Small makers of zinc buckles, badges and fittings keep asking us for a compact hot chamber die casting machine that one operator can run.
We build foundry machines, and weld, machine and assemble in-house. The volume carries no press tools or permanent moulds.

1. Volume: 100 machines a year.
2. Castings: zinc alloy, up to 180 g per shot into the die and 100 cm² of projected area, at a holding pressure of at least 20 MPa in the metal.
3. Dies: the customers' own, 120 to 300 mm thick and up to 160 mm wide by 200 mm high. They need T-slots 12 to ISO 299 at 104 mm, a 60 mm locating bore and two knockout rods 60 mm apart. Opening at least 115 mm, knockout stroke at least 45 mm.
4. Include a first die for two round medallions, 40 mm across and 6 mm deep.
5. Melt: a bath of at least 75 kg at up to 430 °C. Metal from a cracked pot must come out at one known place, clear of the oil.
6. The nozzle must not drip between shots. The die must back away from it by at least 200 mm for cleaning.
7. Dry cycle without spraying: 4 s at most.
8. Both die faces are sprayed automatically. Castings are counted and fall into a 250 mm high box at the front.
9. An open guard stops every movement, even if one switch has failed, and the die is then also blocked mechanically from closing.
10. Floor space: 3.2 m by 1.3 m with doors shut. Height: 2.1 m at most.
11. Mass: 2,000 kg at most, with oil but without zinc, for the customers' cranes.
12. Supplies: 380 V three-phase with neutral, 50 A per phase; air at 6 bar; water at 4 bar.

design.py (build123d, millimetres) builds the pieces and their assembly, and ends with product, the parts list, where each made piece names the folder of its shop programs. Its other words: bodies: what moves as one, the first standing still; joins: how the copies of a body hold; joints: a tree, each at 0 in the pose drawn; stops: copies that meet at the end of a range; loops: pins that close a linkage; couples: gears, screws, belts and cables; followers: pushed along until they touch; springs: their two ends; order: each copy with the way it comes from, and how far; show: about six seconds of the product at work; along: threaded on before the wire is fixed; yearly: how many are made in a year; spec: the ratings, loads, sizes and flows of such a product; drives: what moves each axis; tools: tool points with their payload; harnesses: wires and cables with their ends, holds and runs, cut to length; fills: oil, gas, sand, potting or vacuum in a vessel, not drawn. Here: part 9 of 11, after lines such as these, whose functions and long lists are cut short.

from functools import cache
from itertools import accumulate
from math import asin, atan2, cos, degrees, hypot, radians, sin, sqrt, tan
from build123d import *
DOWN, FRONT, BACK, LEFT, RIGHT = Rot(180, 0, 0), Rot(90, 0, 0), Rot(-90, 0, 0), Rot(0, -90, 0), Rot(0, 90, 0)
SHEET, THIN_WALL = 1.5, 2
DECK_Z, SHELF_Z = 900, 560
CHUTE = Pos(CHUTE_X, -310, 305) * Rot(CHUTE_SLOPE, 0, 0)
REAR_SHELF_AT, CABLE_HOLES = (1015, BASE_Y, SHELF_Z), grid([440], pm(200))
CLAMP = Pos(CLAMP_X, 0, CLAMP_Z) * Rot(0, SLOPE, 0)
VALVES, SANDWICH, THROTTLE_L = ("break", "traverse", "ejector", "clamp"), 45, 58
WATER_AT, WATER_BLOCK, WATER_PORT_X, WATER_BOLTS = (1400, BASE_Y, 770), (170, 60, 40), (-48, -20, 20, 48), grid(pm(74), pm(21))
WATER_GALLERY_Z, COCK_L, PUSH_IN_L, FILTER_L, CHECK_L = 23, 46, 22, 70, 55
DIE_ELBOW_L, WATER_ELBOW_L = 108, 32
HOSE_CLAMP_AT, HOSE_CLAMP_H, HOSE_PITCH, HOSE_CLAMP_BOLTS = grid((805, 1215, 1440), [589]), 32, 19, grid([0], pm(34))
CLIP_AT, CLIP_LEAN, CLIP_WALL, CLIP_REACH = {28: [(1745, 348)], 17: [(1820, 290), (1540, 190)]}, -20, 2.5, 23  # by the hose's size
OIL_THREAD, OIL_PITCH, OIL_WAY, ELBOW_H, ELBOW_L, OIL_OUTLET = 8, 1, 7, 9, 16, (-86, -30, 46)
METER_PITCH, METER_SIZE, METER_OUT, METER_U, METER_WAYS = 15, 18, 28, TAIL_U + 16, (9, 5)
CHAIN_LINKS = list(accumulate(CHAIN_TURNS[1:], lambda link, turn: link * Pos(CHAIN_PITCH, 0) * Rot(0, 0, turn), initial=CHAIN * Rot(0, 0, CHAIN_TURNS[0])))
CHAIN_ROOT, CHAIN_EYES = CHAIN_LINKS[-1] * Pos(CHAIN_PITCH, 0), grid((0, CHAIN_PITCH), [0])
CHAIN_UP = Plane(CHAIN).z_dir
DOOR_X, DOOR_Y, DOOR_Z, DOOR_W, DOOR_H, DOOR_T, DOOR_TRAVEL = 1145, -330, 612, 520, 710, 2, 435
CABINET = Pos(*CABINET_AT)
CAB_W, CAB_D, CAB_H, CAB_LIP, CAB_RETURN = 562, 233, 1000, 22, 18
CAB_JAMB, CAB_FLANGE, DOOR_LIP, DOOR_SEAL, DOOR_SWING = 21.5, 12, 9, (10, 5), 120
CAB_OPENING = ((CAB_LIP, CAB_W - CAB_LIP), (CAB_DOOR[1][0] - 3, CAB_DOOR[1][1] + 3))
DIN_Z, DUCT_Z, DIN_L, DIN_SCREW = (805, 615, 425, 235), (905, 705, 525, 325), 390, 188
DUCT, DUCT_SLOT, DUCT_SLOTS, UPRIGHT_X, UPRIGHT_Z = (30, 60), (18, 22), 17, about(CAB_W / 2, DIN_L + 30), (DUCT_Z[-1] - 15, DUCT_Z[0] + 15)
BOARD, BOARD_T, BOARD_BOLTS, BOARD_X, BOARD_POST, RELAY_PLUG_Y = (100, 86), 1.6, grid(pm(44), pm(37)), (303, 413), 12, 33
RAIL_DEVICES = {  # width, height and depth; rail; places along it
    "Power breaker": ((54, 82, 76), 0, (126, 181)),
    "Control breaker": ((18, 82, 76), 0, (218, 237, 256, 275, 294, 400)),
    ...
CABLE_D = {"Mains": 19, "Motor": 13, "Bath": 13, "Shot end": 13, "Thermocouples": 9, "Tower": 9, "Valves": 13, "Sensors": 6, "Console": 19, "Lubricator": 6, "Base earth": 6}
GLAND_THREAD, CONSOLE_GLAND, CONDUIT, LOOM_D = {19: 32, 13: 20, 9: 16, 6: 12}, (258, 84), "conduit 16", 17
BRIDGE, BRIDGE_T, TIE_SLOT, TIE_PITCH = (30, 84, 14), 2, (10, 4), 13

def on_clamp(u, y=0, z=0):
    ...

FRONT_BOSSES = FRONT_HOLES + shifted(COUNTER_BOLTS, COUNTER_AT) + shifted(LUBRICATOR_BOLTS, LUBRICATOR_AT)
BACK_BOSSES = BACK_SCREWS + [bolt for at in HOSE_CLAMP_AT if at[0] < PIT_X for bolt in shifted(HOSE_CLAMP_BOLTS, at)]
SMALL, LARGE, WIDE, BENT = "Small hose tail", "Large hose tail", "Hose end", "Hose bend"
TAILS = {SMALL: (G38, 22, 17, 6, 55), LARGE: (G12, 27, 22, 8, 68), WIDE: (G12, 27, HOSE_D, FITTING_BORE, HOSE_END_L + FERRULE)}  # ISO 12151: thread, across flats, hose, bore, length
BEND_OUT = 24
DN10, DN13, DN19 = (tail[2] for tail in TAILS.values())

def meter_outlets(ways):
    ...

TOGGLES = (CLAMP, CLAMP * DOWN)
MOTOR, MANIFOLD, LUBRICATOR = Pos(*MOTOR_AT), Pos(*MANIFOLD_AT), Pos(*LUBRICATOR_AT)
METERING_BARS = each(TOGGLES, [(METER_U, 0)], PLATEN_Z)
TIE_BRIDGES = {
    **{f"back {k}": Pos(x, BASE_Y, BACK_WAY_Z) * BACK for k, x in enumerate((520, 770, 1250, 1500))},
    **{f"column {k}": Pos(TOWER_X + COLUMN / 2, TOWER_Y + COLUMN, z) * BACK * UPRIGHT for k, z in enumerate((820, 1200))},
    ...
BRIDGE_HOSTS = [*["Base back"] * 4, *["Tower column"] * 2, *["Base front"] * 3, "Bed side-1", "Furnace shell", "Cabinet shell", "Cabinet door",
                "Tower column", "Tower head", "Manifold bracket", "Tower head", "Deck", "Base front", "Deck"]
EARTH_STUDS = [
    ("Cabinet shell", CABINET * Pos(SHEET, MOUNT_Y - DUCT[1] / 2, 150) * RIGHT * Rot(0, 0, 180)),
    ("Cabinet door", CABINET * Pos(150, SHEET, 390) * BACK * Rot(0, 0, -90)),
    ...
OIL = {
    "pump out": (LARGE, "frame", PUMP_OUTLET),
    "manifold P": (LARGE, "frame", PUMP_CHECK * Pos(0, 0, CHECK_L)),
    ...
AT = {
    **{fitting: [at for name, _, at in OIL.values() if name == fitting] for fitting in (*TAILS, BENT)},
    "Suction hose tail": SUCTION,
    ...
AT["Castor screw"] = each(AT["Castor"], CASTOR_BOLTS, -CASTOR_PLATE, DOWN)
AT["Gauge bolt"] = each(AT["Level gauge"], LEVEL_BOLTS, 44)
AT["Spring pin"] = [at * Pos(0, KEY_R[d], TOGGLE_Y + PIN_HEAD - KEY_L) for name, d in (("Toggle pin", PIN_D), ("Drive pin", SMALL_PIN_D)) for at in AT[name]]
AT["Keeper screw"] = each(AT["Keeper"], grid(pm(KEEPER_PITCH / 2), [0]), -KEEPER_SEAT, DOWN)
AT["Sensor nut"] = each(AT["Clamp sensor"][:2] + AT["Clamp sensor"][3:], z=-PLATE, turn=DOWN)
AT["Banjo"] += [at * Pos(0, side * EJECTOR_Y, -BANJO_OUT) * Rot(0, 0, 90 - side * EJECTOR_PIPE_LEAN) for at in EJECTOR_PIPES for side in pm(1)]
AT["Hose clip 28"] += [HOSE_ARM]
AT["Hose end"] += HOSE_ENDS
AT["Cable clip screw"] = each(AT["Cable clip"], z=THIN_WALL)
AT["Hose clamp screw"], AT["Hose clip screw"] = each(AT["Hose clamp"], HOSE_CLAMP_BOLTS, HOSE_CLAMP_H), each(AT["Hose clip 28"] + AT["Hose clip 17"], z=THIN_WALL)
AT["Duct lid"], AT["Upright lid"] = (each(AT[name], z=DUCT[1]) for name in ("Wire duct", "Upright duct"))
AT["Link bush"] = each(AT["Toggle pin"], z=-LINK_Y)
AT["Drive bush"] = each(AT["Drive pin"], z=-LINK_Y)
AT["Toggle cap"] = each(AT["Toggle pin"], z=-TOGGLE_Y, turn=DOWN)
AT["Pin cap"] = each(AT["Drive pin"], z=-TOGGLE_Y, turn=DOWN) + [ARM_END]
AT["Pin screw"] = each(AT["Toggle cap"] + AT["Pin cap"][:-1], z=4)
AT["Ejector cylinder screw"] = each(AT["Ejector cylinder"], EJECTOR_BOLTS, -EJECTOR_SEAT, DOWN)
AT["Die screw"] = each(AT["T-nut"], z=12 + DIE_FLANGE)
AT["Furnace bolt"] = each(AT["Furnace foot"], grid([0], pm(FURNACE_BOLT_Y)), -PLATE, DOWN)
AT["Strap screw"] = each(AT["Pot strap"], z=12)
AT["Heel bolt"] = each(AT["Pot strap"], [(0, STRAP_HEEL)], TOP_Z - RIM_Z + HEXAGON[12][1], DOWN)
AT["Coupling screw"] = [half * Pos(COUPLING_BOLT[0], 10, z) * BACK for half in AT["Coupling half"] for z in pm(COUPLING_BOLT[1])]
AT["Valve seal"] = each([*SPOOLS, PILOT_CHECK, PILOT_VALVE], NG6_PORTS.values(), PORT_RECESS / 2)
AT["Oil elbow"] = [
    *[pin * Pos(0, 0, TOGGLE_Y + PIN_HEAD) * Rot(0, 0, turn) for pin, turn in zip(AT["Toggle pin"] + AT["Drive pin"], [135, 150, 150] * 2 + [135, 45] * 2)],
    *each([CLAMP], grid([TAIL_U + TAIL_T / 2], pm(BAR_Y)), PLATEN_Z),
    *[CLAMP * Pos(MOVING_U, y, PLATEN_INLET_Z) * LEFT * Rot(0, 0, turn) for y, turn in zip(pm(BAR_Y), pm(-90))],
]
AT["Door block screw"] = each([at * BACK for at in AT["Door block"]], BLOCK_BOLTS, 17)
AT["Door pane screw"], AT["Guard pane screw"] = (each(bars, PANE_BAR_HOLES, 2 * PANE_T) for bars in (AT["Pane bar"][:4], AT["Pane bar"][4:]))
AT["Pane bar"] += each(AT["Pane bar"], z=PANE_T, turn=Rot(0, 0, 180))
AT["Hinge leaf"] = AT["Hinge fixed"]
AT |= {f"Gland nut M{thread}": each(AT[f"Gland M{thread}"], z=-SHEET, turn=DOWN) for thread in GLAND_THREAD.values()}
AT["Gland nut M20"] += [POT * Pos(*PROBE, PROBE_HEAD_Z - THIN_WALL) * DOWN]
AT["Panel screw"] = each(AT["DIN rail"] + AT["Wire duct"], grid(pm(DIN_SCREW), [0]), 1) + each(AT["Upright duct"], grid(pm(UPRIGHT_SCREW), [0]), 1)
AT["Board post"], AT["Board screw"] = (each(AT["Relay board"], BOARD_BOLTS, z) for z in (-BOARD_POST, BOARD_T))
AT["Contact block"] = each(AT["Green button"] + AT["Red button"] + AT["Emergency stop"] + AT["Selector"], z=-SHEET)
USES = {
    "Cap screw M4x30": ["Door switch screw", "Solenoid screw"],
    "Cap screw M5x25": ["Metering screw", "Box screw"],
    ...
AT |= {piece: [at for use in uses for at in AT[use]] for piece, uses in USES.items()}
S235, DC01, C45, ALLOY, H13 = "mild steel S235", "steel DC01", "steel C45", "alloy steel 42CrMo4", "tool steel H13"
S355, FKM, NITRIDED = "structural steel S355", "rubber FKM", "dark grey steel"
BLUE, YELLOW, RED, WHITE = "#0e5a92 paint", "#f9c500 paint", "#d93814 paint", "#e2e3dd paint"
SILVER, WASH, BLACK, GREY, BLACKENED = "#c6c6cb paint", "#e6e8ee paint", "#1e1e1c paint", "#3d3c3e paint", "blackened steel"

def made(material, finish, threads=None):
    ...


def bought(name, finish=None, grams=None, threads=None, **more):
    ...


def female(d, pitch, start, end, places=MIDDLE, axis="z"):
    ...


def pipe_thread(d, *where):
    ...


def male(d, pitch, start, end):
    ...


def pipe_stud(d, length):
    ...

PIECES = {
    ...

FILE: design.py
    "Isolator": bought("main switch 3-pole 400 V 63 A", "grey plastic", 260, female(22, 1, 0, -16)),
    "Plate spacer": made(S235, WHITE),
    "Mounting plate": made("galvanised steel DX51D", "zinc steel"),
    "DIN rail": bought("DIN rail 35 x 7.5 x 390", "zinc steel", 150, material=DC01),
    "Wire duct": bought("slotted wiring duct 30 x 60 x 390", "grey plastic", 130),
    "Upright duct": bought("wiring duct 30 x 60 x 610", "grey plastic", 210),
    "Duct lid": bought("wiring duct lid 30 x 390", "grey plastic", 30, material="PVC"),
    "Upright lid": bought("wiring duct lid 30 x 610", "grey plastic", 45, material="PVC"),
    "Cabinet fan": bought("axial fan 120 x 38, 220 V 18 W", "black plastic", 420, material="PA6-GF30"),
    "Power breaker": bought("circuit breaker 3-pole 400 V 20 A, curve D", "white plastic", 330),
    "Control breaker": bought("circuit breaker 1-pole 230 V 6 A", "white plastic", 110),
    "Signal breaker": bought("circuit breaker 1-pole 24 V 2 A", "white plastic", 110),
    "Power supply": bought("power supply 24 V 240 W", "aluminium", 1000),
    "Controller": bought("PLC, 32 inputs, 3 thermocouple inputs, 20 outputs of 2 A, 24 V 10 W", "dark grey plastic", 650),
    "Relay board": made("FR4", "green plastic"),
    "Board post": bought("hexagon spacer M4 x 12, male-female", "brass", 4, pipe_stud(4, 6) + pipe_thread(4, BOARD_POST, BOARD_POST - 8)),
    "Safety relay": bought("safety relay 24 V 3 W", "yellow plastic", 190),
    "Contactor": bought("contactor 400 V 25 A with overload relay, coil 24 V", "dark grey plastic", 620),
    "Bath relay": bought("solid-state relay 3-phase 400 V 40 A on its heat sink", "black plastic", 1100),
    "Heater relay": bought("solid-state relay 230 V 20 A on its heat sink", "black plastic", 260),
    "Terminal strip": bought("terminal strip 102-way, double-deck for signals, with earth terminals", "grey plastic", 700),
    "Cabinet door": made(DC01, WHITE),
    "Door seal": bought("self-adhesive EPDM foam strip 10 x 5, 2.9 m", "black rubber", 20, material="foam"),
    "Stay lug": made(S235, WHITE),
    "Door stay": made(S235, "zinc steel"),
    "Instrument well": made(DC01, WHITE),
    "Instrument panel": made(DC01, "#b9bec4 paint"),
    "Window flap": made(DC01, WHITE),
    "Window pane": made("PC", "clear"),
    "Door lock": bought("snap-in quarter-turn lock with long escutcheon", "chrome", 60, material="PA6-GF30"),
    "Door spindle": bought("snap-in quarter-turn lock with long escutcheon", "chrome", 25, female(6, 1, -CAB_RETURN - 2.8, 10 - CAB_RETURN)),
    "Door cam": bought("cranked lock cam 45, square 8", "zinc steel", 24),
    "Flap lock": bought("snap-in quarter-turn lock", "chrome", 30, material="PA6-GF30"),
    "Flap spindle": bought("snap-in quarter-turn lock", BLACKENED, 25, female(6, 1, -CAB_RETURN - 2.8, 10 - CAB_RETURN)),
    "Flap cam": bought("lock cam 50, square 8", "zinc steel", 20),
    "Touch screen": bought("touch screen 7 inch, 24 V 8 W", "#55595f plastic", 700, material="ABS"),
    "Heat controller": bought("temperature controller 48 x 96, 220 V 5 W", "#4c5856 plastic", 220, material="ABS"),
    "Panel meter": bought("moving-iron panel meter 68 x 68", "#a9b6c2 plastic", 120, material="ABS"),
    "Console tray": made(DC01, WHITE),
    "Console shell": made(DC01, WHITE),
    "Green button": bought("push button 22 mm, green", "#1f9d6c plastic", 22, male(22, 1, 0, -16)),
    "Red button": bought("push button 22 mm, red", "#b5301f plastic", 22, male(22, 1, 0, -16)),
    "Emergency stop": bought("emergency stop button 22 mm, head 40", "#ee3018 plastic", 40, male(22, 1, 0, -16)),
    "Selector": bought("selector switch 22 mm", "black plastic", 25, male(22, 1, 0, -16)),
    "Contact block": bought("contact block with fixing ring, 24 V 3 A", "dark grey plastic", 35, female(22, 1, 0, -16)),
    # Standard parts with several uses
    "Cap screw M4x30": bought("ISO4762 M4x30", BLACKENED),
    "Cap screw M5x25": bought("ISO4762 M5x25", BLACKENED),
    "Cap screw M5x45": bought("ISO4762 M5x45", BLACKENED),
    "Cap screw M6x10": bought("ISO4762 M6x10", BLACKENED),
    "Cap screw M6x25": bought("ISO4762 M6x25", BLACKENED),
    "Cap screw M6x50": bought("ISO4762 M6x50", BLACKENED),
    "Cap screw M8x25": bought("ISO4762 M8x25", BLACKENED),
    "Cap screw M8x70": bought("ISO4762 M8x70", BLACKENED),
    "Cap screw M10x35": bought("ISO4762 M10x35", BLACKENED),
    "Cap screw M12x25": bought("ISO4762 M12x25", BLACKENED),
    "Cap screw M12x50": bought("ISO4762 M12x50", BLACKENED),
    "Cap screw M12x90": bought("ISO4762 M12x90", BLACKENED),
    "Bolt M10x25": bought("ISO4017 M10x25", BLACKENED),
    "Bolt M12x80": bought("ISO4017 M12x80", BLACKENED),
    "Button screw M4x8": bought("ISO7380 M4x8", BLACKENED),
    "Button screw M5x10": bought("ISO7380 M5x10", BLACKENED),
    "Button screw M8x16": bought("ISO7380 M8x16", BLACKENED),
    "Set screw M6x10": bought("ISO4026 M6x10", BLACKENED),
    "Set screw M10x12": bought("ISO4026 M10x12", BLACKENED),
    "Nut M12": bought("ISO4032 M12", BLACKENED),
    "Tapping screw": bought("TAPPING 4.2x13"),
    "Shoulder screw M8": bought("shoulder screw 10 x 5, M8", BLACKENED, 17, male(8, 1.25, 0, -12)),
    "Dowel pin": bought("ISO2338 16x60"),
    "Shot port seal": bought("ORING 12.5x2", material=FKM),
    "Large port seal": bought("ORING 16.5x2", material=FKM),
    "Gland seal": bought("ORING 47.5x4", material=FKM),
    "Barrel seal": bought("ORING 52.5x4", material=FKM),
    "Clamp piston seal": bought("piston seal ISO 7425-1 55 x 44 x 4.2, bronze-filled PTFE slide ring on an FKM energiser", "brown rubber", 6, material=FKM),
    "Shot piston seal": bought("piston seal ISO 7425-1 60 x 49 x 4.2, bronze-filled PTFE slide ring on an FKM energiser", "brown rubber", 7, material=FKM),
}


def numbered(*names):
    return [f"{name}-{k + 1}" for name in names for k in range(len(AT.get(name, [0])))]


FASTENER = {use: copy for piece, uses in USES.items() for use, copy in zip(numbered(*uses), numbered(piece))}


def copies(*names):
    """All copies of these pieces, or of a fastener in this use; a name with its number stands for that copy alone."""
    return [FASTENER.get(copy, copy) for name in names for copy in (numbered(name) if name in PIECES or name in AT else [name])]


def some(name, *numbers):
    return [f"{name}-{k}" for k in numbers]


def join(how, first, *others):
    """Each of the first to each of the others."""
    return [[a, b, how] for a in copies(first) for b in copies(*others)]


def pairs(how, firsts, seconds):
    return [[a, b, how] for a, b in zip(copies(*firsts), copies(*seconds), strict=True)]


def put(way, *names, travel=900, **more):
    """One step for each name, which comes from this way, or along these moves counted from its place outward."""
    route = {"path": way} if isinstance(way, list) else {"from": way, "travel": travel} if way else {}
    return [{"put": copies(*([name] if isinstance(name, str) else name)), **route, **more} for name in names]


def fit(*names, travel=110):
    """Screws, nuts, pins and the like, each along its own z axis."""
    steps = {}
    for copy in copies(*names):
        name, _, number = copy.rpartition("-")
        way = tuple(round(v, 6) + 0 for v in Plane(AT[name][int(number) - 1]).z_dir)
        steps.setdefault((name, way), []).append(copy)
    return [{"put": batch, "from": way, "travel": travel} for (_, way), batch in steps.items()]


def group(name, way, *steps, **more):
    """Built aside, then brought in as one."""
    return [{"group": name, "steps": [step for some_steps in steps for step in some_steps]}, *put(way, "@" + name, **more)]


def joint(name, kind, on, moves, at, axis, limits=None, **more):
    return {"name": name, "type": kind, "on": on, "moves": moves, "at": at, "axis": axis, **({"range": limits} if limits else {}), **more}


def pinned(toggle, drive):
    """Toggle and drive pins by number, with their spring pins, caps, screws and oil elbows."""
    ends, caps = [*toggle, *[k + 6 for k in drive]], some("Toggle cap", *toggle) + some("Pin cap", *drive)
    return some("Toggle pin", *toggle) + some("Drive pin", *drive) + some("Spring pin", *ends) + caps + some("Pin screw", *ends) + some("Oil elbow", *ends)


def valve(copy, way, seals):
    """A valve goes on with its O-rings stuck in their recesses."""
    return group(copy.lower(), way, put(None, copy), put(-way, seals))


def valve_seals(k):
    return some("Valve seal", *range(4 * k - 3, 4 * k + 1))


def fittings(body):
    """The hose fittings that this body carries."""
    return [f"{name}-{AT[name].index(at) + 1}" for name, on, at in OIL.values() if on == body]


X, Y, Z = Vector(1, 0, 0), Vector(0, 1, 0), Vector(0, 0, 1)
U, W = Plane(CLAMP).x_dir, Plane(CLAMP).z_dir
HEATERS = ["Front floor heater", "Middle floor heater", "Rear floor heater", "Lower wall heater", "Upper wall heater"]
PIPES, RISERS = ["Pull pipe", "Push pipe", "Break pipe"], ["Pull riser", "Push riser", "Break riser"]
UNDER_HOSE_BLOCK = some("Hose end", 2, 3)
DOOR_BARS, GUARD_BARS, DOOR_LAPS, GUARD_LAPS = (some("Pane bar", *range(k, k + 4)) for k in (1, 5, 9, 13))
SPOOL_VALVES, PIT_WALLS = copies("Float valve", "Direction valve"), ["Tank wall", "Bulkhead-3"]
RAIL_ROWS = [[name for name in RAIL_DEVICES if RAIL_DEVICES[name][1] == rail] for rail in range(len(DIN_Z))]
CHAIN_COPIES = [f"{('Inner', 'Outer')[k % 2]} chain link-{k // 2 + 1}" for k in range(len(CHAIN_LINKS))]
CHAIN_BODIES = [f"chain link {k + 1}" for k in range(len(CHAIN_LINKS))]

BODIES = {
    "frame": ["Base floor-1"],
    "clamp": copies("Head plate", "End plate", "Fixed platen", "Tie bar", "Bar spacer", "End nut", "Bar set screw", *some("Keeper", 1, 2, 3, 4), *some("Keeper screw", *range(1, 9)),
                    "Cover die", "Sprue bush", "Die guide pin", *some("T-nut", 1, 2, 3, 4), *some("Die screw", 1, 2, 3, 4), "Contact rod", "Contact nut",
                    "Die plug-1", *some("Die connector", 1, 2), "Grease nipple", "Height lock pad", "Height lock screw", "Height lock nut",
                    "Post foot", "Post foot screw", "Sprayer post", "Cross clamp", "Post screw", "Arm screw-1"),
    "height nut": copies("Height nut", "Height ring", "Height ring screw"),
    "tail": copies("Tail platen", "Toggle eye", "Eye screw", "Tail bush", *some("Keeper", 5, 6), *some("Keeper screw", *range(9, 13)), *some("Link bush", 1, 4), "Guide rod", "Clamp barrel", "Clamp gland", "Gland seal",
                   "Height screw", "Tail wiper", "Upper metering bar", "Lower metering bar", "Metering screw", *some("Oil elbow", 11, 12), "Rod wiper-1",
                   "Rod seal-1", "Barrel screw", "Hood", "Hood rim", "Hood screw", "Switch bar", "Switch bar screw", *some("Clamp sensor", 1, 2, 5, 6), *some("Sensor nut", 1, 2, 4, 5),
                   "Junction box", "Junction screw", "Pawl pin", "Pawl solenoid", "Solenoid screw", *fittings("tail")),
    "pawl": copies("Safety pawl"),
    "pawl plunger": copies("Solenoid plunger"),
    "crosshead": copies("Crosshead", "Guide bush", "Clamp piston", "Clamp rod", *some("Rod screw", 1, 2), "Spigot seal-1", "Clamp piston seal", "Clamp guide ring", "Switch flag", "Flag screw", *pinned([], [2, 4])),
    "upper rear links": copies(*some("Rear link", 1, 2), *pinned([1, 2], [1])),
    "lower rear links": copies(*some("Rear link", 3, 4), *pinned([4, 5], [3])),
    "upper front link": copies("Front link-1", *some("Link bush", 2, 3)),
    "lower front link": copies("Front link-2", *some("Link bush", 5, 6)),
    "upper drive link": copies("Drive link-1", *some("Drive bush", 1, 2)),
    "lower drive link": copies("Drive link-2", *some("Drive bush", 3, 4)),
    "platen": copies("Moving platen", "Platen bush", "Link housing", "Housing screw", "Fork cheek", "Cheek screw", "Clamp sensor-3", *pinned([3, 6], []), "Ejector cylinder", "Ejector cylinder screw", "Ejector die",
                     "Platen wiper", *some("Oil elbow", 13, 14), "Sprue spreader", "Plate guide", "Return spring", "Die plug-2", *some("Die connector", 3, 4),
                     "Ejector pipe", *some("Banjo", 8, 9, 10, 11), "Ratchet bar", "Ratchet spacer", "Ratchet screw",
                     *some("T-nut", 5, 6, 7, 8), *some("Die screw", 5, 6, 7, 8), *some("Blanking plug", 1, 2), *fittings("platen")),
    "ejector": copies("Ejector plate", "Ejector rod", "Ejector plate screw", "Knockout rod"),
    "die pins": copies("Retainer plate", "Pin plate", "Retainer screw", "Ejector pin", "Return pin", "Sprue pin"),
    "plunger": copies("Plunger", "Plunger ring", "Plunger spacer", "Coupling half", "Coupling screw", "Shot piston", "Shot rod", "Rod screw-3", "Spigot seal-2", "Shot piston seal", "Shot guide ring"),
    "pump rotor": copies("Motor shaft", "Pump shaft"),
    "sprayer": copies("Sprayer arm", "Arm screw-2", "Pin cap-5", "Arm end screw", "Arm socket", "Sprayer plate", "Sprayer tube", "Feed tube", "Sprayer cap", "Sprayer bush", "Air cylinder",
                      "Air lock valve", "Air elbow", "Feed elbow", "Reed switch", "Fitting screw-7", "Air cylinder screw", "Chain pivot-2"),
    "spray head": copies("Spray head", "Air rod", "Spray lance", "Lance seal", "Spray head nut", "Spray stem", "Stem nut", "Spray bar", "Spray jet", "Spray head plug"),
    **{body: [link] for body, link in zip(CHAIN_BODIES, CHAIN_COPIES)},
    "door": copies("Sliding door", "Door carrier", "Magnet lug", "Door magnet", "Door block", "Door block screw", "Door pane", "Door plate", "Door handle", "Handle screw",
                   "Key lug", "Switch key-1", "Door key screw", *DOOR_BARS, *DOOR_LAPS, "Door pane screw"),
    "switch plunger": copies("Switch plunger"),
    "rear guard": copies("Rear guard", "Guard rib", "Guard pane", "Guard magnet", "Magnet screw", "Switch key-2", "Guard key screw", *some("Hinge leaf", 1, 2),
                         *GUARD_BARS, *GUARD_LAPS, "Guard pane screw"),
    "chute flap": copies("Chute flap", "Flap bar", "Flap pivot"),
    "cabinet door": copies("Cabinet door", "Instrument well", "Instrument panel", "Instrument screw", *some("Hinge leaf", 3, 4), *some("Hinge fixed", 5, 6), "Door lock", "Touch screen", "Heat controller", "Panel meter",
                           *some("Selector", 7, 8), *some("Contact block", 15, 16), "Tie bridge-13", "Earth stud-2", "Stay lug-1", "Stay pin-1"),
    "door stay": copies("Door stay"),
    "door cam": copies("Door spindle", "Door cam", "Cam screw-1"),
    "window flap": copies("Window flap", "Window pane", "Pane screw", *some("Hinge leaf", 5, 6), "Flap lock"),
    "flap cam": copies("Flap spindle", "Flap cam", "Cam screw-2"),
}

JOINS = [
    # Base and tower: MAG welds
    *join("weld", "Base floor", "Base front", "Base back", "Bulkhead", *some("Sill", 1, 2, 3, 4), "Furnace shelf"),
    *join("weld", "Base front", "Bulkhead", "Deck", "Furnace shelf", "Sill-5", *some("Anchor foot", 1, 2), "Cabinet shelf", "Console bracket", "Flap lug"),
    *join("weld", "Base back", "Bulkhead", "Deck", "Furnace shelf", "Sill-6", *some("Anchor foot", 3, 4), "Rear shelf", "Return boss"),
    *join("weld", "Tank baffle", "Base floor", "Base back"),
    *join("weld", "Tank wall", "Base floor", "Base front", "Base back"),
    *join("weld", "Drop slide", "Deck", "Tank wall"),
    *join("weld", "Filler socket", "Deck"),
    *join("weld", "Bed side", "Deck", *PIT_WALLS),
    *join("weld", "Sensor lug", "Bed side-2"),
    *join("weld", "Base back", "Hose arm", "Strainer flange", "Gauge pad-1"),
    *pairs("weld", ["Blind boss"], ["Base front"] * len(FRONT_BOSSES) + ["Base back"] * len(BACK_BOSSES)),
    *[weld for bar in some("Cross bar", 1, 2) for weld in join("weld", bar, "Chute", *PIT_WALLS)],
    *join("weld", "Motor plate", *some("Sill", 1, 2)),
    *join("weld", "Tower column", "Rear shelf", "Tower floor", "Manifold bracket"),

    *join("weld", "Tower head", "Tower floor", "Tower back", "Lid bar", "Agent tank", "Chain bracket"),
    *join("weld", "Agent tank", "Tank bottom", "Tank top", "Tower floor", "Gauge pad-2"),
    *join("weld", "Chute flap", "Flap bar"),
    *join("clamp", "Accumulator band", "Accumulator"),
    *join("clamp", "Suction clip", "Suction hose"),
    # Clamp
    *join("press", "Tail platen", "Tail bush", "Tail wiper"),
    *pairs("press", ["Toggle eye"], some("Link bush", 1, 4)),
    *join("press", "Moving platen", "Platen bush", "Platen wiper"),
    *join("weld", "Clamp barrel", "Height screw"),
    *join("press", "Ejector die", "Sprue spreader"),
    *join("press", "Crosshead", "Guide bush"),
    *pairs("press", some("Front link", 1, 1, 2, 2), some("Link bush", 2, 3, 5, 6)),
    *pairs("press", some("Drive link", 1, 1, 2, 2), ["Drive bush"]),
    *join("press", "Cover die", "Sprue bush", "Die guide pin"),
    *join("weld", "Hood", "Hood rim"),
    *pairs("crimp", ["Banjo"], [*PIPES, *RISERS, "Drain pipe", *some("Ejector pipe", 1, 1, 2, 2)]),  # cutting rings, which a nut presses into the pipe
    *pairs("crimp", ["Pipe tee", "Pipe tee", "Pipe union"], [*PIPES, *RISERS, "Drain pipe"]),
    # Furnace and shot unit
    *join("weld", "Furnace shell", "Nozzle end", "Burner end", "Trough", "Trough end", "Furnace top", "Furnace foot", "Drain spout", "Drain cheek", "Corner tab", "Flue stub"),
    *join("weld", "Furnace top", "Nozzle end", "Burner end", "Trough", "Cylinder anchor", "Jack lug", "Thrust lug", "Cross bar-3", "Heater rest"),
    *join("weld", "Cross bar-3", "Burner end"),
    *pairs("weld", ["Cylinder anchor", "Burner neck", "Flue", "Drain cheek"], ["Trough", "Burner end", "Flue stub", "Drain hood", "Drain hood"]),
    *pairs("glue", ["Floor lining", "Pot pad"], ["Furnace shell", *some("Floor lining", 1, 2), "Furnace top"]),  # refractory cement
    *join("glue", "Floor lining-3", "Side lining", "End lining"),
    *pairs("press", ["Spring pin"], ["Toggle pin", "Drive pin"]),
    *join("press", "Gooseneck", "Shot sleeve", "Nozzle", "Frame dowel"),  # the sleeve is shrunk in, and the nozzle is wedged in its taper
    *pairs("clamp", ["Nozzle heater", "Spout heater"], ["Nozzle", "Gooseneck"]),
    *pairs("crimp", [*some("Hose end", 5, 6), "Hose elbow"], ["Return hose", "Pressure hose"] * 2),
    # Sprayer, guards and cabinet
    *join("weld", "Sprayer tube", "Sprayer plate", "Sprayer cap", "Arm socket", "Feed tube"),
    *join("press", "Sprayer plate", "Sprayer bush"),
    *join("crimp", "Feed elbow", "Feed tube"),  # by its cutting ring
    *join("weld", "Sliding door", "Door carrier", "Magnet lug", "Key lug", *DOOR_BARS),
    *join("weld", "Rear guard", "Guard rib", *GUARD_BARS),
    *pairs("glue", ["Door plate", "Window pane"], ["Sliding door", "Window flap"]),
    *pairs("weld", ["Hinge fixed"], ["Guard post"] * 2 + ["Cabinet shell"] * 2 + ["Instrument well"] * 2),
    *pairs("weld", ["Hinge leaf"], ["Rear guard"] * 2 + ["Cabinet door"] * 2 + ["Window flap"] * 2),
    *join("weld", "Cabinet shell", "Cabinet top", "Cabinet bottom", "Plate spacer"),
    *join("weld", "Cabinet door", "Instrument well"),
    *pairs("weld", ["Tie bridge", "Earth stud", "Cable bar"], [*BRIDGE_HOSTS, *[host for host, _ in EARTH_STUDS], "Base front", "Tower column"]),
    *pairs("weld", ["Stay lug"], ["Cabinet door", "Cabinet bottom"]),
    *join("glue", "Door seal", "Cabinet shell", "Cabinet top", "Cabinet bottom"),
    *pairs("snap", ["Duct lid", "Upright lid"], ["Wire duct", "Upright duct"]),
    *pairs("snap", ["Grommet"], ["Base front", "Base back"]),
    *pairs("snap", ["Door lock", "Flap lock"], ["Cabinet door", "Window flap"]),
    *[snap for name in ("Touch screen", "Heat controller", "Panel meter") for snap in join("snap", name, "Instrument panel")],
    *[snap for rail, row in zip(copies("DIN rail"), RAIL_ROWS) for name in row for snap in join("snap", name, rail)],
]


def hinges(*numbers):
    return [(f"Hinge fixed-{k}", f"Hinge leaf-{k}") for k in numbers]


DOOR_OPEN = [copy for body in ("cabinet door", "door cam", "window flap", "flap cam") for copy in BODIES[body] if copy not in copies("Stay pin")]  # while its stay is fitted
CABINET_GLANDS = {thread: range(1, list(CABLE_D.values()).count(d) + 1) for d, thread in GLAND_THREAD.items()}
ORDER = [
    # Base and tower
    put(None, "Base floor"), put(Z, "Bulkhead", "Tank wall", "Tank baffle"), put(Y, "Base back", "Return boss"), put(-Y, "Base front"),
    put(Z, some("Sill", 1, 2, 3, 4), "Motor plate", some("Cross bar", 1, 2)), put(-Plane(CHUTE).y_dir, "Chute"), put([20 * Y, 900 * Z], "Cable bar-1"),
    put([30 * Y, 900 * Z], copies("Blind boss")[:len(FRONT_BOSSES)]), put([-50 * Y, 900 * Z], "Strainer flange", "Gauge pad-1", copies("Blind boss")[len(FRONT_BOSSES):]),
    put(Z, some("Sill", 5, 6), "Deck", "Drop slide", "Furnace shelf", "Bed side", "Filler socket"),
    put(-Y, some("Anchor foot", 1, 2), "Cabinet shelf", "Console bracket", "Flap lug"), put(Y, some("Anchor foot", 3, 4), "Rear shelf"),
    put(Z, "Tower column", "Tower floor", "Tower head", "Tower back", "Lid bar"), put(-X, "Manifold bracket"),
    group("agent tank", X, put(None, "Agent tank"), put(Z, "Gauge pad-2"), put(-Z, "Tank bottom"), put(Z, "Tank top")), put(X, "Chain bracket"),
    fit(*some("Tie bridge", *range(1, 11), 14, 15, 19, 20), "Earth stud-3", travel=30), fit(*some("Tie bridge", 16, 17, 18), travel=900),
    put([-20 * Y, -900 * X], "Cable bar-2"), put(Y, "Sensor lug", "Hose arm"), fit("Grommet"),
    put(-Z, "Castor"), fit("Castor screw", "Clamp sensor-4", "Sensor nut-3"), put(W, "Slideway"), fit("Slideway screw"),
    put(-Y, "Cleanout gasket", "Cleanout cover", "Dial plate", "Oil dial", "Drop counter", "Notice plate"), fit("Notice screw"), put(Z, "Breather-1"),
    fit("Cleanout screw", "Dial plate screw", *some("Fitting screw", 1, 2)),
    group("chute flap", -Y, put(None, "Flap bar"), put(-Y, "Chute flap")), put([-26 * X, -300 * Y], "Flap pivot-1"), put([26 * X, -300 * Y], "Flap pivot-2"),
    # Power pack
    put(Y, ("Motor case", "Motor shaft")), put([26 * Z, 700 * Y], some("Motor bolt", 2, 4), some("Motor bolt", 1, 3)),
    group("pump", Y, put(None, ("Pump body", "Pump shaft")), put(X, "Suction hose tail-1", "Suction hose", "Suction clip-1", "Suction clip-2", "Suction hose tail-2", "Suction strainer")),
    put([45 * Y, 120 * Z, 400 * Y], "Pump screw"), fit("Strainer screw", "Port plug-3", "Hose clamp", "Hose clamp screw", "Hose clip 17", "Hose clip 28", "Hose clip screw"),
    group("manifold", -X, put(None, "Manifold"), valve("Pilot check-1", -Y, valve_seals(5)), *[valve(copy, -Y, valve_seals(k)) for k, copy in enumerate(SPOOL_VALVES, 1)],
          put(-X, "Low-pressure valve"), fit("Direction valve screw", "Stack screw", "Blanking plug-3", "Throttle check"), put(-Z, "Check valve-1"), put(-X, "Relief valve"),
          valve("Reducing valve-1", Z, "Gallery seal"), fit("Reducer screw"), put(Z, "Gauge cock", "Pressure gauge")),
    fit("Manifold screw", "Port plug-4"), put(Z, "Spray valve box", "Air inlet", "Breather-2", "Agent cock", "Tower lid"), put(Y, "Level gauge", "Oil cooler"),
    fit("Valve box screw", "Lid screw", "Gauge bolt", *some("Back wall screw", 1, 2, 3, 4)),
    put(Y, "Return filter", "Check valve-2"), fit(*some("Water nipple", 3, 4)),
    group("accumulator", [300 * X, 500 * Y], put(None, "Safety block"), put(X, "Pressure switch"), put(Z, "Accumulator", "Accumulator band", "Gas cap")), fit("Safety block screw", "Band screw", "Terminal box", "Box screw"),
    group("water block", Y, put(None, "Water block"), put(-X, "Water cock"), fit(*some("Water nipple", 1, 2))), fit("Water block screw"), put([-72 * Y, 1200 * Z], "Water connector"),
    # Furnace
    group("furnace", Z,
          put(None, "Furnace shell"), put(-Z, "Furnace foot"), put(Z, "Nozzle end", "Burner end", "Cross bar-3"), put(X, "Burner neck"),
          put(-Y, "Drain spout", "Drain cheek", "Drain hood", "Corner tab"), put(Y, "Flue stub", "Flue"), put([46 * Y, 900 * Z], *copies("Floor lining")),
          put(Z, "Side lining", "End lining", "Trough", "Trough end", "Cylinder anchor", "Furnace top", "Jack lug", "Thrust lug", "Heater rest", "Pot pad"),
          put(X, "Burner blank"), put(Y, "Heater block"), fit("Tie bridge-11", "Earth stud-5", "Burner screw", "Heater block screw"),
          put(-U, *[(f"Contact cylinder-{k}", f"Contact rod-{k}") for k in (1, 2)]), fit("Anchor pin"), put([22 * X, -200 * Y], "Anchor screw-1"), put([22 * X, 200 * Y], "Anchor screw-2")),
    put([-34 * Z, -200 * Y], some("Furnace bolt", 1, 3)), put([-34 * Z, 200 * Y], some("Furnace bolt", 2, 4)),
    *[group(f"front pipe {k}", -Y, put(None, f"Banjo-{k}"), put(-Z, name)) for k, name in enumerate(PIPES, 1)],
    *[group(f"rear pipe {k}", Y, put(None, f"Banjo-{k + 3}"), put(-Z, name, f"Pipe tee-{k}")) for k, name in enumerate(RISERS, 1)],
    put(Z, "Pot"), *[group(strap.lower(), Z, put(None, strap), fit(heel)) for strap, heel in zip(copies("Pot strap"), copies("Heel bolt"))],
    fit("Strap screw", "Jack nut", "End jack screw", "Side jack screw"),
    put(Z, *HEATERS, "Heater clamp"),
    # Shot unit
    group("gooseneck", Z, put(None, "Gooseneck"), put(Z, "Shot sleeve"), fit("Sleeve screw", "Passage plug", "Frame dowel"), put(Y, "Riser heater"),
          put(-U, "Spout heater", "Nozzle", "Nozzle heater", "Nozzle tip")),
    group("plunger", Z, put(None, "Plunger"), put(None, "Plunger ring-2", "Plunger ring-1", in_place="opened")),
    put(Z, "Shot frame"), fit("Frame screw", "Shot stud"),
    group("lower head", Z, put(None, "Lower head"), put(Z, "Barrel seal-1"), fit("Port plug-1"),
          group("shot gland", -Z, put(None, "Shot gland"), put(Z, "Rod seal-2", "Cartridge seal-2"), put(-Z, "Rod wiper-2", "Cartridge seal-1"))),
    fit(*some("Stud nut", 1, 2, 3, 4)),
    group("shot piston", Z, put(None, "Shot rod"), put(Z, "Spigot seal-2", "Shot piston", "Shot piston seal"), fit("Rod screw-3"), put(None, "Shot guide ring", in_place="opened")), put(Z, "Shot barrel"),
    group("transfer tube", Z, put(None, "Transfer tube"), put(-Z, "Transfer seal-1"), put(Z, "Transfer seal-2")),
    group("upper head", Z, put(None, "Upper head"), put(-Z, "Barrel seal-2"), fit("Port plug-2")), fit(*some("Stud nut", 5, 6, 7, 8)),
    put(X, "Plunger spacer", some("Coupling half", 1, 3)), put([-140 * X, 700 * Z], some("Coupling half", 2, 4)), fit("Coupling screw", "Shot sensor"),
    valve("Shot valve-1", Z, "Shot port seal"), fit("Shot valve screw", "Speed knob"), valve("Pilot valve-1", Z, valve_seals(6)), fit("Pilot valve screw"),
    put(Y, "Pipe union"), group("hose block", Y, put(None, "Hose block"), fit("Banjo-7"), put(-X, "Drain pipe")), fit("Hose block screw"),
    group("bath probe", [390 * Z, 400 * X], put(None, "Probe holder"), put(Z, "Bath probe"), put(-Z, "Gland nut M20-6")), fit("Probe holder screw", "Cable clip", "Cable clip screw"),
    # Clamp
    group("clamp", [-296 * U, 900 * Z],
          put(None, "Tail platen"), fit("Tail bush", "Tail wiper", "Guide rod", *some("Oil elbow", 11, 12)),
          *[group(f"toggle eye {k}", U, put(None, f"Toggle eye-{k}"), fit(f"Link bush-{3 * k - 2}")) for k in (1, 2)], fit("Eye screw"),
          put(W, "Upper metering bar"), put(-W, "Lower metering bar"), fit("Metering screw"),
          group("crosshead", U, put(None, "Crosshead"), fit("Guide bush"), put(U, "Switch flag"), fit("Flag screw")),
          group("clamp gland", -U, put(None, "Clamp gland"), put(-U, "Rod seal-1", "Gland seal"), put(U, "Rod wiper-1")),
          group("clamp piston", -U, put(None, "Clamp rod"), put(-U, "Spigot seal-1", "Clamp piston", "Clamp piston seal"), fit("Rod screw-2"), put(None, "Clamp guide ring", in_place="opened")),
          group("clamp barrel", -U, put(None, "Clamp barrel"), put(-U, "Height screw")), fit("Barrel screw", *fittings("tail")), fit("Rod screw-1", travel=300),
          *[group(f"drive link {k}", way, put(None, f"Drive link-{k}"), fit(*some("Drive bush", 2 * k - 1, 2 * k))) for k, way in ((1, U), (2, U))],
          put(-Y, some("Rear link", 1, 4)), put(Y, some("Rear link", 2, 3)), fit(*pinned([1, 4], [1, 2, 3, 4])),
          *[group(f"front link {k}", U, put(None, f"Front link-{k}"), fit(*some("Link bush", 3 * k - 1, 3 * k))) for k in (1, 2)], fit(*pinned([2, 5], [])),
          group("moving platen", U,
                put(None, "Link housing"), put(U, "Fork cheek"), fit("Cheek screw"),
                put(-U, *[(f"Ejector cylinder-{k}", f"Ejector rod-{k}") for k in (1, 2)]), fit("Ejector cylinder screw", *some("Blanking plug", 1, 2)),
                put(U, "Ejector plate"), fit("Ejector plate screw", "Knockout rod"), put(U, "Moving platen"), fit("Platen bush", "Platen wiper", "Housing screw"),
                fit(*fittings("platen"), travel=20),
                *[group(f"ejector pipe {k}", [12 * way, -400 * U], put(None, f"Ejector pipe-{k}"), *[put(Plane(AT["Banjo"][n - 1]).y_dir, f"Banjo-{n}") for n in (2 * k + 6, 2 * k + 7)]) for k, way in ((1, W), (2, -W))],
                put(W, some("T-nut", 5, 7), some("T-nut", 6, 8)),
                group("ejector die", U,
                      put(None, "Ejector die"), put(U, "Sprue spreader"), put(-U, "Return spring"),
                      group("pin plates", -U, put(None, "Retainer plate"), put(-U, "Ejector pin", "Return pin", "Sprue pin", "Pin plate"), fit("Retainer screw")),
                      fit("Plate guide", "Die plug-2", *some("Die connector", 3, 4))), fit(*some("Die screw", 5, 6, 7, 8))),
          fit(*pinned([3, 6], [])), put([-15 * U, 200 * W], some("Oil elbow", 13, 14)),
          put(-U, "Tie bar"),
          group("fixed platen", U,
                put(None, "Fixed platen"), put(W, some("T-nut", 1, 3), some("T-nut", 2, 4)),
                group("cover die", -U, put(None, "Cover die"), put(U, "Sprue bush"), put(-U, "Die guide pin"), fit("Die plug-1", *some("Die connector", 1, 2))), fit(*some("Die screw", 1, 2, 3, 4))),
          put(U, "Bar spacer", "Head plate"),  # the four bars are turned into it by turns, while their rear ends are free
          put(-U, "Height nut", "End plate", "Height ring"), fit("Height ring screw", "End nut", "Bar set screw", "Grease nipple"),
          put(Y, "Height lock pad", "Ratchet spacer", "Ratchet bar", "Safety pawl", ("Pawl solenoid", "Solenoid plunger")), fit("Height lock nut", "Height lock screw", "Ratchet screw", "Pawl pin", "Solenoid screw")),
    put(-Y, some("Keeper", 1, 5)), put(Y, "Keeper-2"), put([48 * Y, 160 * X, 900 * Z], "Keeper-6"),
    put([-15 * Y, -98 * U, 900 * W], "Keeper-3"), put([15 * Y, -98 * U, 900 * W], "Keeper-4"), fit("Contact nut"),
    put([-48 * W, -400 * Y], some("Keeper screw", 1, 2, 9, 10)), put([-48 * W, 36 * Y, -1000 * X], some("Keeper screw", 3, 4, 11, 12)),
    *[put([-48 * W, side * 36 * Y, -125 * U, 1200 * Z], some("Keeper screw", k, k + 1)) for side, k in ((-1, 5), (1, 7))],
    group("sensors", -Y, put(None, "Switch bar"), fit(*some("Clamp sensor", 1, 2, 5, 6), *some("Sensor nut", 1, 2, 4, 5))), put(-Y, "Junction box"), fit("Clamp sensor-3", "Switch bar screw", "Junction screw"),
    group("hood", W, put(None, "Hood"), put(U, "Hood rim")), fit("Hood screw"),
    put(Y, "Guard catch", "Key switch-2"), fit(*some("Fitting screw", 3, 4), *some("Door switch screw", 5, 6)),
    group("rear guard", [27 * Y, 30 * Z, -27 * Y, 700 * Z],
          put(None, "Guard post"), put(X, *hinges(1, 2), "Rear guard"), put(Y, GUARD_BARS), put(-Y, "Guard rib", "Guard switch", "Guard magnet"), put(Y, "Guard pane", GUARD_LAPS),
          fit("Guard pane screw", "Guard switch screw", "Magnet screw")),
    fit(*some("Back wall screw", 5, 6), "Switch key-2", "Guard key screw"),
    # Sprayer
    put(W, "Post foot"), fit("Post foot screw"), put(W, "Sprayer post"), fit("Post screw-1"),
    group("sprayer", W,
          put(None, "Sprayer plate"), put(W, "Sprayer tube"), put([-25 * Y, 400 * W], "Feed tube"), put(W, "Sprayer cap"), put(U, "Arm socket"), put(-W, "Sprayer bush"),
          put(W, ("Air cylinder", "Air rod")), put(Y, "Reed switch"), fit("Fitting screw-7", "Air cylinder screw", "Air lock valve", "Air elbow", "Feed elbow"),
          group("spray head", -W, put(None, "Spray head"), put(W, "Spray lance", "Lance seal")), fit("Spray head nut"),
          group("spray bar", -W, put(None, "Spray bar"), fit("Spray jet", "Spray head plug"), put(W, "Spray stem", "Stem nut")),
          put(U, "Sprayer arm", "Cross clamp", "Pin cap-5"), fit("Arm end screw", "Arm screw")),
    fit("Post screw-2", "Post screw-3"), put(CHAIN_UP, CHAIN_COPIES),
    put([18 * CHAIN_UP, 30 * Plane(CHAIN_ROOT).x_dir, 200 * CHAIN_UP], "Chain pivot-1"), put([18 * CHAIN_UP, -30 * Plane(CHAIN_LINKS[0]).x_dir, 200 * CHAIN_UP], "Chain pivot-2"),
    # Hoses
    put([-35 * Z, 400 * Y], *UNDER_HOSE_BLOCK), fit(*some("Hose end", 5, 6), "Hose elbow", *[copy for copy in fittings("frame") if copy not in UNDER_HOSE_BLOCK], travel=20),
    put(Y, "Return hose", "Pressure hose"),
    # Guards
    put(-Y, "Door rail", ("Door switch", "Switch plunger")), fit("Rail screw", *some("Door switch screw", 1, 2)), put([10 * X, -200 * Y], "Door buffer"),
    group("door", -Y,
          put(None, "Sliding door"), put(Y, "Door carrier", "Magnet lug", "Key lug", DOOR_BARS, "Door pane", DOOR_LAPS), fit("Door pane screw"),
          put(Y, "Door block", "Switch key-1"), put([-12 * X, 200 * Y], "Door key screw"),
          put(-Y, "Door handle", "Door plate"), put(X, "Door magnet"), fit("Door block screw", "Handle screw"), put(-X, "Door rod")),
    fit("Door rod screw"), put(-Y, "Key switch-1", some("Door switch screw", 3, 4), aside=dict.fromkeys(BODIES["door"], -DOOR_TRAVEL * X)),
    # Cabinet and console
    group("cabinet", Z,
          put(None, "Cabinet shell"), put(-Y, "Plate spacer"), put([40 * X, -300 * Z], "Tie bridge-12", "Earth stud-1"), put(Z, "Cabinet top"), put(-Z, "Cabinet bottom"),
          put([60 * Z, -400 * Y], "Stay lug-2"), put([60 * X, -60 * Z, -400 * Y], "Cabinet fan"), fit("Fan screw")),
    put([85 * Z, -400 * Y], "Cabinet screw"), *[fit(*some(f"Gland M{thread}", *numbers)) for thread, numbers in CABINET_GLANDS.items()],
    put([85 * Z, -400 * Y], *[some(f"Gland nut M{thread}", *numbers) for thread, numbers in CABINET_GLANDS.items()]),
    put(Z, ("Beacon base", "Beacon lens")), put([-70 * Z, -20 * X, -400 * Y], some("Fitting screw", 5, 6)),
    group("mounting plate", -Y, put(None, "Mounting plate"), fit("DIN rail", "Wire duct", "Upright duct", "Panel screw", *RAIL_DEVICES, "Board post", "Relay board"), fit("Board screw")), fit("Mounting screw"),
    put(-X, "Isolator handle"), put([40 * X, -400 * Y], "Isolator"), fit("Duct lid", "Upright lid-2"), put([-8 * Y, 12 * X, -400 * Y], "Upright lid-1"), put(-Y, "Door seal"),
    group("cabinet door", [-12 * X, -400 * Y],
          put(None, "Cabinet door"), put(Y, "Instrument well", "Tie bridge-13", "Earth stud-2", "Stay lug-1"), put(-X, *hinges(3, 4)), group("window flap", -Y, put(None, "Window flap"), put(-X, *hinges(5, 6))),
          put(-Y, ("Door lock", "Door spindle"), ("Flap lock", "Flap spindle")), put(Y, "Window pane", "Door cam"), put([3 * Y, -24 * X, 200 * Y], "Flap cam"), fit("Cam screw", "Pane screw"),
          group("instruments", Y,
                put(None, "Instrument panel"), put(-Y, "Touch screen", "Heat controller", "Panel meter"), fit(*some("Selector", 7, 8)), put(Y, some("Contact block", 15, 16))),
          fit("Instrument screw"),
          turn={"at": (CABINET * Pos(CAB_OPENING[0][1] - CAB_FLANGE, CAB_JAMB + SHEET)).position, "axis": Z, "angle": 5}),
    put([40 * Z, -200 * Y, -700 * X], "Door stay", "Stay pin", aside=dict.fromkeys(DOOR_OPEN, -400 * Y)),
    put(-Y, ("Lubricator pump", "Lubricator tank")), fit("Lubricator screw"), put(Z, "Lubricator cap"),
    group("console", Z,
          put(None, "Console shell"), put(-Z, some("Contact block", *range(1, 15))),
          fit("Green button", "Red button", "Emergency stop", *some("Selector", *range(1, 7))),
          group("console tray", -Z, put(None, "Console tray"), fit("Earth stud-4", "Gland M32-3", "Gland nut M32-3")), fit(*some("Console screw", 5, 6))),
    fit(*some("Console screw", 1, 2, 3, 4)),
    # The heater box slides up its two cables once they are connected
    group("heater box", Y, put(None, "Heater box"), fit("Gland M20-5", "Gland M12-4", "Gland nut M20-5", "Gland nut M12-4")), fit("Heater box screw", travel=20),
    put(Z, "Heater cover"), fit("Heater cover screw"),
]


# ---------------------------------------------------------------- Hoses
def tie(bridge, aside, d):
    at = TIE_BRIDGES[bridge] * Pos(0, aside, BRIDGE[2] + d / 2)
    return {"tie": f"Tie bridge-{list(TIE_BRIDGES).index(bridge) + 1}", "at": at.position, "along": Plane(at).x_dir}


def gripped(piece, number, y, z, x=0):
    at = AT[piece][number - 1] * Pos(x, y, z)
    return {"by": f"{piece}-{number}", "at": at.position, "along": Plane(at).x_dir}


def clip(d, number=1):
    return gripped(f"Hose clip {d}" if d in CLIP_AT else "Cable clip", number, -CLIP_REACH, d / 2 + CLIP_WALL)


def fitting(copy, at):
    """Where a hose leaves a copy, along the place's z axis."""
    return {"on": copy, "by": "fitting", "at": at.position, "out": Plane(at).z_dir}


def hose(name, kind, d, start, end, *way, **more):
    """The way has a free length and points for each stretch, and holds between the stretches."""
    holds = {f"hold {k}": hold for k, hold in enumerate([station for station in way if isinstance(station, dict)], 1)}
    names = iter(holds)
    run = ["a", *[next(names) if isinstance(station, dict) else station for station in way], "b"]
    return {"name": name, "ends": {"a": start, "b": end}, "holds": holds, "runs": [run], "cables": [{"kind": kind, "d": d, "from": "a", "to": "b"}], **more}


def oil_port(name):
    piece, _, at = OIL[name]
    length = TAILS[SMALL if piece == BENT else piece][-1]
    number = [other for other in OIL if OIL[other][0] == piece].index(name) + 1
    return fitting(f"{piece}-{number}", at * (Pos(length, 0, BEND_OUT) * RIGHT if piece == BENT else Pos(0, 0, length)))


def oil_hose(name, d, start, end, length, *way, colour="black", **more):
    return hose(name, f"{colour} HFDU hydraulic hose", d, *[oil_port(port) if isinstance(port, str) else port for port in (start, end)], length, *way, **more)


def elbow_port(piece, k, reach):
    return fitting(f"{piece}-{k + 1}", AT[piece][k] * Pos(PUSH_IN_L, 0, reach) * RIGHT)


def meter_port(bar, y, turn=RIGHT):
    return fitting(f"{('Upper', 'Lower')[bar]} metering bar-1", METERING_BARS[bar] * Pos(0, y, METER_SIZE / 2) * turn * Pos(0, 0, METER_OUT))


def oil_line(name, bar, outlet, elbow, length, *way):
    start, end = meter_port(bar, meter_outlets(METER_WAYS[bar])[outlet]), fitting(f"Oil elbow-{elbow}", AT["Oil elbow"][elbow - 1] * Pos(ELBOW_L, 0, ELBOW_H) * RIGHT)
    return hose(f"Oil to {name}", "white PA hose", 4, start, end, length, *[(TOGGLES[bar] * Pos(*point)).position for point in way], after="Oil elbow-14")


OIL_HOSES = [
    oil_hose("Accumulator feed", DN10, "reducer out", "accumulator in", 550, (585, 337, 1380), (560, 400, 1300), (700, 431, 1150), tie("manifold", 26, DN10), 725, (790, 500, 820), (980, 580, 620)),
    oil_hose("Reducer drain", DN10, "reducer drain", "tank 1", 520, (595, 380, 1355), (605, 450, 1275), (750, 440, 1150), tie("manifold", 0, DN10), 1100, (785, 420, 400), (820, 380, 160), (900, 320, 100), colour="blue"),
    # Behind the machine and under the hood
    oil_hose("Pump delivery", DN13, "pump out", "manifold P", 765, (400, 330, 660), (660, 367, 725)),
    oil_hose("Return", DN13, "manifold T", "cooler in", 775, (720, 440, 680), (690, 570, 420)),
    oil_hose("Filter return", DN13, "filter out", "tank 3", 470, (1065, 585, 190)),
    oil_hose("Accumulator dump", DN10, "accumulator dump", "tank 2", 810, (1110, 590, 420), (1075, 560, 140)),
    oil_hose("Shot feed", DN19, "accumulator out", "shot P", 393, clip(DN19, 2), 635, (2030, 400, 640)),
    oil_hose("Shot return", DN19, "shot T", "tank 4", 585, (2015, 365, 610), (1900, 310, 455), clip(DN19, 1), 890, (1560, 420, 270), (1340, 595, 150)),
    oil_hose("Shot drain", DN10, "shot drain", "tank 5", 730, (2100, 330, 600), (2000, 290, 390), clip(DN10, 1), 310, clip(DN10, 2), 325),
    oil_hose("Clamp close", DN10, "clamp A", "barrel end", 920, (470, 285, 1240), on_clamp(-1080, 215, -95), on_clamp(-1290, 110, -50)),
    oil_hose("Clamp open", DN10, "clamp B", "barrel side", 635, (470, 335, 1200), (520, 240, 1135), on_clamp(-720, 195, -60)),
    *[oil_hose(f"Ejector {name}", DN10, f"ejector {name}", f"ejector feed {name}", fixed, (485 - k, 310 + 2 * k, 1140), (455 - k, 245 + k, 1050), (520 - k, 180 + k, 960), tie("ejector", k - 19, DN10),
               rolling, (950 + 3 * k, 153 + k, 925), (1075 + 3 * k, 162 + k / 2, 965), (1110 + 3 * k, 170, 1050))  # rolls along the deck
      for name, k, fixed, rolling in zip("AB", (0, 19), (520, 575), (690, 720))],
    *[oil_hose(name.title(), DN10, name, f"tee {k + 1}", first, (510 - 20 * k, 325, 950), (640 - 20 * k, 315, 670 - HOSE_PITCH * k),
               *[station for n, length in enumerate((412, 227, last), 1) for station in (gripped("Hose clamp", n, HOSE_PITCH * (k - 1), HOSE_CLAMP_H / 2), length)], *[(1790, 310, 565 - 40 * k)][:k])
      for k, (name, first, last) in enumerate([("traverse A", 730, 280), ("traverse B", 785, 535), ("break B", 785, 625)])],
]
WATER_LOOP = [(3, 227, 660), (33, 220, 596), (100, 208, 570), (167, 196, 600), (192, 190, 680), (150, 188, 800)]  # hangs in the pit, with slack for the die's travel
WATER_HOSES = [
    hose(name, f"{colour} PU hose", 10, elbow_port("Water connector", port, WATER_ELBOW_L), elbow_port("Die connector", die, DIE_ELBOW_L), length,
         *[(WATER_AT[0] + WATER_PORT_X[port] + x * (0.75 if port == 3 else 1), y, z) for x, y, z in WATER_LOOP])  # the last loop clears the head plate's foot
    for die, (name, colour, port, length) in enumerate([("Cover die supply", "blue", 1, 860), ("Cover die return", "red", 3, 860), ("Ejector die supply", "blue", 0, 870), ("Ejector die return", "red", 2, 935)])
]
TOGGLE_OILERS = [  # elbows and lengths above and below, way
    ("tail pin", (1, 4), (185, 215), [(-520, -60, 205)]),
    ("crosshead pin", (8, 10), (328, 340), [(-510, -40, 214), (-440, -90, 180), (-420, -70, 110)]),
    ("drive pin", (7, 9), (255, 240), [(-520, -18, 218), (-455, -40, 210)]),
    ("knee", (2, 5), (280, 295), [(-520, -10, 225), (-455, -55, 225)]),
    ("front pin", (3, 6), (420, 420), [(-480, 40, 210), (-380, 0, 215), (-310, -58, 205)]),
]
OIL_LINES = [
    hose("Oil to lower bar", "white PA hose", 6, fitting("Lubricator pump-1", LUBRICATOR * Pos(*OIL_OUTLET) * LEFT), meter_port(1, METER_PITCH, LEFT), 1170,
         (500, -290, 530), (445, -255, 500), (440, -200, 580), (*CABLE_HOLES[0], DECK_Z), (420, -115, 980), (470, -30, 980), (620, -15, 1060)),
    hose("Oil to upper bar", "white PA hose", 6, meter_port(1, -METER_PITCH, LEFT), meter_port(0, -METER_PITCH, LEFT), 510, *[on_clamp(-690, y, z) for y, z in ((35, -150), (80, -50), (80, 50), (15, 160))]),
    oil_line("front tail bushes", 0, 0, 11, 80), oil_line("rear tail bushes", 0, 8, 12, 80),
    oil_line("front platen bushes", 0, 6, 13, 465, (-480, 80, 210), (-350, 50, 215), (-260, -20, 210)),
    oil_line("rear platen bushes", 0, 7, 14, 460, (-480, 110, 210), (-350, 90, 215), (-260, 40, 205)),
    *[oil_line(f"{side} {name}", bar, outlet + 1 - bar, elbows[bar], lengths[bar], *way) for bar, side in enumerate(("upper", "lower")) for outlet, (name, elbows, lengths, way) in enumerate(TOGGLE_OILERS)],
]


# ---------------------------------------------------------------- Circuit
COILS = [f"{valve.upper()}_{side}" for side in "AB" for valve in VALVES]
RELAYS = [COILS, ["SHOT", "DUMP", "SPRAY_DOWN", "SPRAY_UP", "PUMP", "HEAT", "OILER", "LOAD"]]
BUTTONS = ["JOG_SHOT", "JOG_SPRAY", "JOG_OILER", "PUMP_ON", "RESET", "START", "STOP", "AUTO", "JOG_CLOSE", "JOG_OPEN", "JOG_EJECT", "JOG_IN", "JOG_OUT"]
SENSED = ["LOCKED", "OPENED", "RETRACTED", "NEAR", "MET", "CONTACT", "CHARGED", "COUNT", "HEAD_UP", "PLUNGER_UP", "STOP_OK", "GUARDS_OK", "TRIPPED", "BATH_OK", "NOZZLE_OK", "BATH_ON", "NOZZLE_ON"]
COUPLES = [f"{name}{pole}" for name in ("T_BATH", "T_LIMIT", "T_NOZZLE", "T_SPOUT", "T_RISER") for pole in "+-"]
FIELD = {  # what leaves the cabinet, gland by gland: mm2, amps, cores
    "Mains": (10, 33, ["L1", "L2", "L3", "N", "PE"]),
    "Motor": (4, 15, ["U", "V", "W", "PE"]),
    "Bath": (4, 18, ["H1", "H2", "H3", "N", "PE"]),
    "Shot end": (1.5, 5.5, ["H4", "N", "H5", "N", "H6", "N", "PE", "SHOT", "0V", "+24V", "PLUNGER_UP", "GUARD2"]),
    "Thermocouples": (0.5, 0, COUPLES),
    "Tower": (0.75, 1.3, [*RELAYS[1][1:4], "HEAD_UP", "CHARGED", "GUARD1", "0V", "+24V", "PE"]),
    "Valves": (1, 1.3, [*COILS, "LOAD", "LOW", "CONTACT", "+24V", "0V", "0V", "PE"]),
    "Sensors": (0.5, 0.4, ["+24V", "OPENED", "0V", "LOCKED", "RETRACTED", "NEAR", "MET", "SAFE"]),
    "Console": (0.75, 0.1, ["+24V", *BUTTONS, "E1", "E2", "E3", "E4", "GUARD1", "DOOR1", "GUARD2", "DOOR2", "COUNT", "0V", "PE"]),
    "Lubricator": (0.75, 1.1, ["OILER", "0V", "PE"]),
    "Base earth": (10, 0, ["PE"]),
}
# Terminals of one net are bridged
TERMINALS = FIELD | {"Supply": (1.5, 5.5, ["+24V", "+24V", "RUN", "RUN", "SAFE"])}
STRIP = [(name, net, mm2) for name, (mm2, _, cores) in TERMINALS.items() for net in cores]
SIGNAL, COIL, SMALL_LOAD = (0.75, 0.1), (0.75, 1.3), (1.5, 5.5)  # mm2 and amps


def poles(first, nets):
    """The three main terminals on one side of a switch."""
    return {str(first + 2 * k): net for k, net in enumerate([f"{nets}{phase}" for phase in (1, 2, 3)] if isinstance(nets, str) else nets)}


def in_turn(nets, prefix=""):
    return {f"{prefix}{k}": net for k, net in enumerate(nets, 1)}


CIRCUIT = [  # unit, mm2 and amps, nets by terminal above and below
    ("Power breaker-1", (10, 33), poles(1, "1L"), poles(2, "2L")),
    ("Power breaker-2", (10, 22), poles(1, "1L"), poles(2, "3L")),
    ("Contactor-1", (4, 15), poles(1, "2L") | {"A1": "PUMP", "A2": "0V"}, poles(2, ["U", "V", "W"]) | {"97": "+24V", "98": "TRIPPED"}),
    ("Contactor-2", (4, 18), poles(1, "3L") | {"A1": "HEAT", "A2": "0V"}, poles(2, "4L")),
    ("Bath relay-1", (4, 18), poles(1, "4L") | {"A1": "BATH+", "A2": "BATH-"}, poles(2, "H")),
    *[(f"Control breaker-{k}", (4, 5.5), {"1": feed}, {"2": load})
      for k, (feed, load) in enumerate([("1L3", "5L"), ("1L3", "6L"), ("1L3", "11L"), ("1L1", "7L"), ("1L2", "8L"), ("DC", "VALVES")], 1)],
    ("Signal breaker-1", (4, 1.4), {"1": "DC"}, {"2": "+24V"}),
    ("Heater relay-1", SMALL_LOAD, {"1": "9L", "A1": "NOZZLE+", "A2": "NOZZLE-"}, {"2": "H4"}),
    ("Heater relay-2", SMALL_LOAD, {"1": "10L", "A1": "SPOUT", "A2": "0V"}, {"2": "H5"}),
    ("Heater relay-3", SMALL_LOAD, {"1": "11L", "A1": "RISER", "A2": "0V"}, {"2": "H6"}),
    ("Power supply-1", SMALL_LOAD, {"V+": "DC", "V-": "0V"}, {"L": "7L", "N": "N", "PE": "PE"}),
    ("Safety relay-1", SMALL_LOAD, {"A1": "+24V", "S11": "E1", "S12": "E2", "13": "VALVES", "23": "+24V"}, {"A2": "0V", "S21": "E3", "S22": "E4", "14": "RUN", "24": "STOP_OK"}),
    ("Safety relay-2", SMALL_LOAD, {"A1": "+24V", "S12": "DOOR1", "13": "RUN", "23": "+24V"}, {"A2": "0V", "S22": "DOOR2", "14": "SAFE", "24": "GUARDS_OK"}),
    ("Controller-1", SIGNAL, {"L+": "+24V", "M": "0V"} | in_turn(BUTTONS + SENSED, "I"),
     {"A": "BUS_A", "B": "BUS_B"} | in_turn(COUPLES[2:4] + COUPLES[6:], "T") | in_turn([*[f"{net}_IN" for nets in RELAYS for net in nets], "SPOUT", "RISER", "BEACON", "LOW"], "Q")),
]


def row(copy, frame, nets, widths, size=SIGNAL, by="ferrule", **more):
    """Terminals side by side along the frame's x axis, whose wires leave along its z axis. widths: of each, or of all together."""
    widths = widths if isinstance(widths, list) else [widths / len(nets)] * len(nets)
    places = {pin: (frame * Pos(sum(widths[:k]) + (widths[k] - sum(widths)) / 2, 0)).position for k, pin in enumerate(nets)}
    return {"on": copy, "by": by, "at": frame.position, "out": Plane(frame).z_dir, "nets": nets, "places": places, "size": size, **more}


def rail_row(copy, side, nets, size, widths=None):
    name, _, number = copy.rpartition("-")
    (width, height, _), rail, _ = RAIL_DEVICES[name]
    return row(copy, AT[name][int(number) - 1] * Pos(0, 0, DUCT[1] / 2) * (BACK, FRONT)[side] * Pos(0, 0, height / 2), nets, widths or width, size, duct=rail + side)


def strip_row(side, cable):
    """One cable's terminals on the strip, from above or below."""
    strip = rail_row("Terminal strip-1", side, in_turn([net for _, net, _ in STRIP]), TERMINALS[cable][:2], [{10: 10, 4: 6.2}.get(mm2, 3.1) for *_, mm2 in STRIP])
    return strip | {"nets": {pin: net for pin, net in strip["nets"].items() if cable == STRIP[int(pin) - 1][0]}}
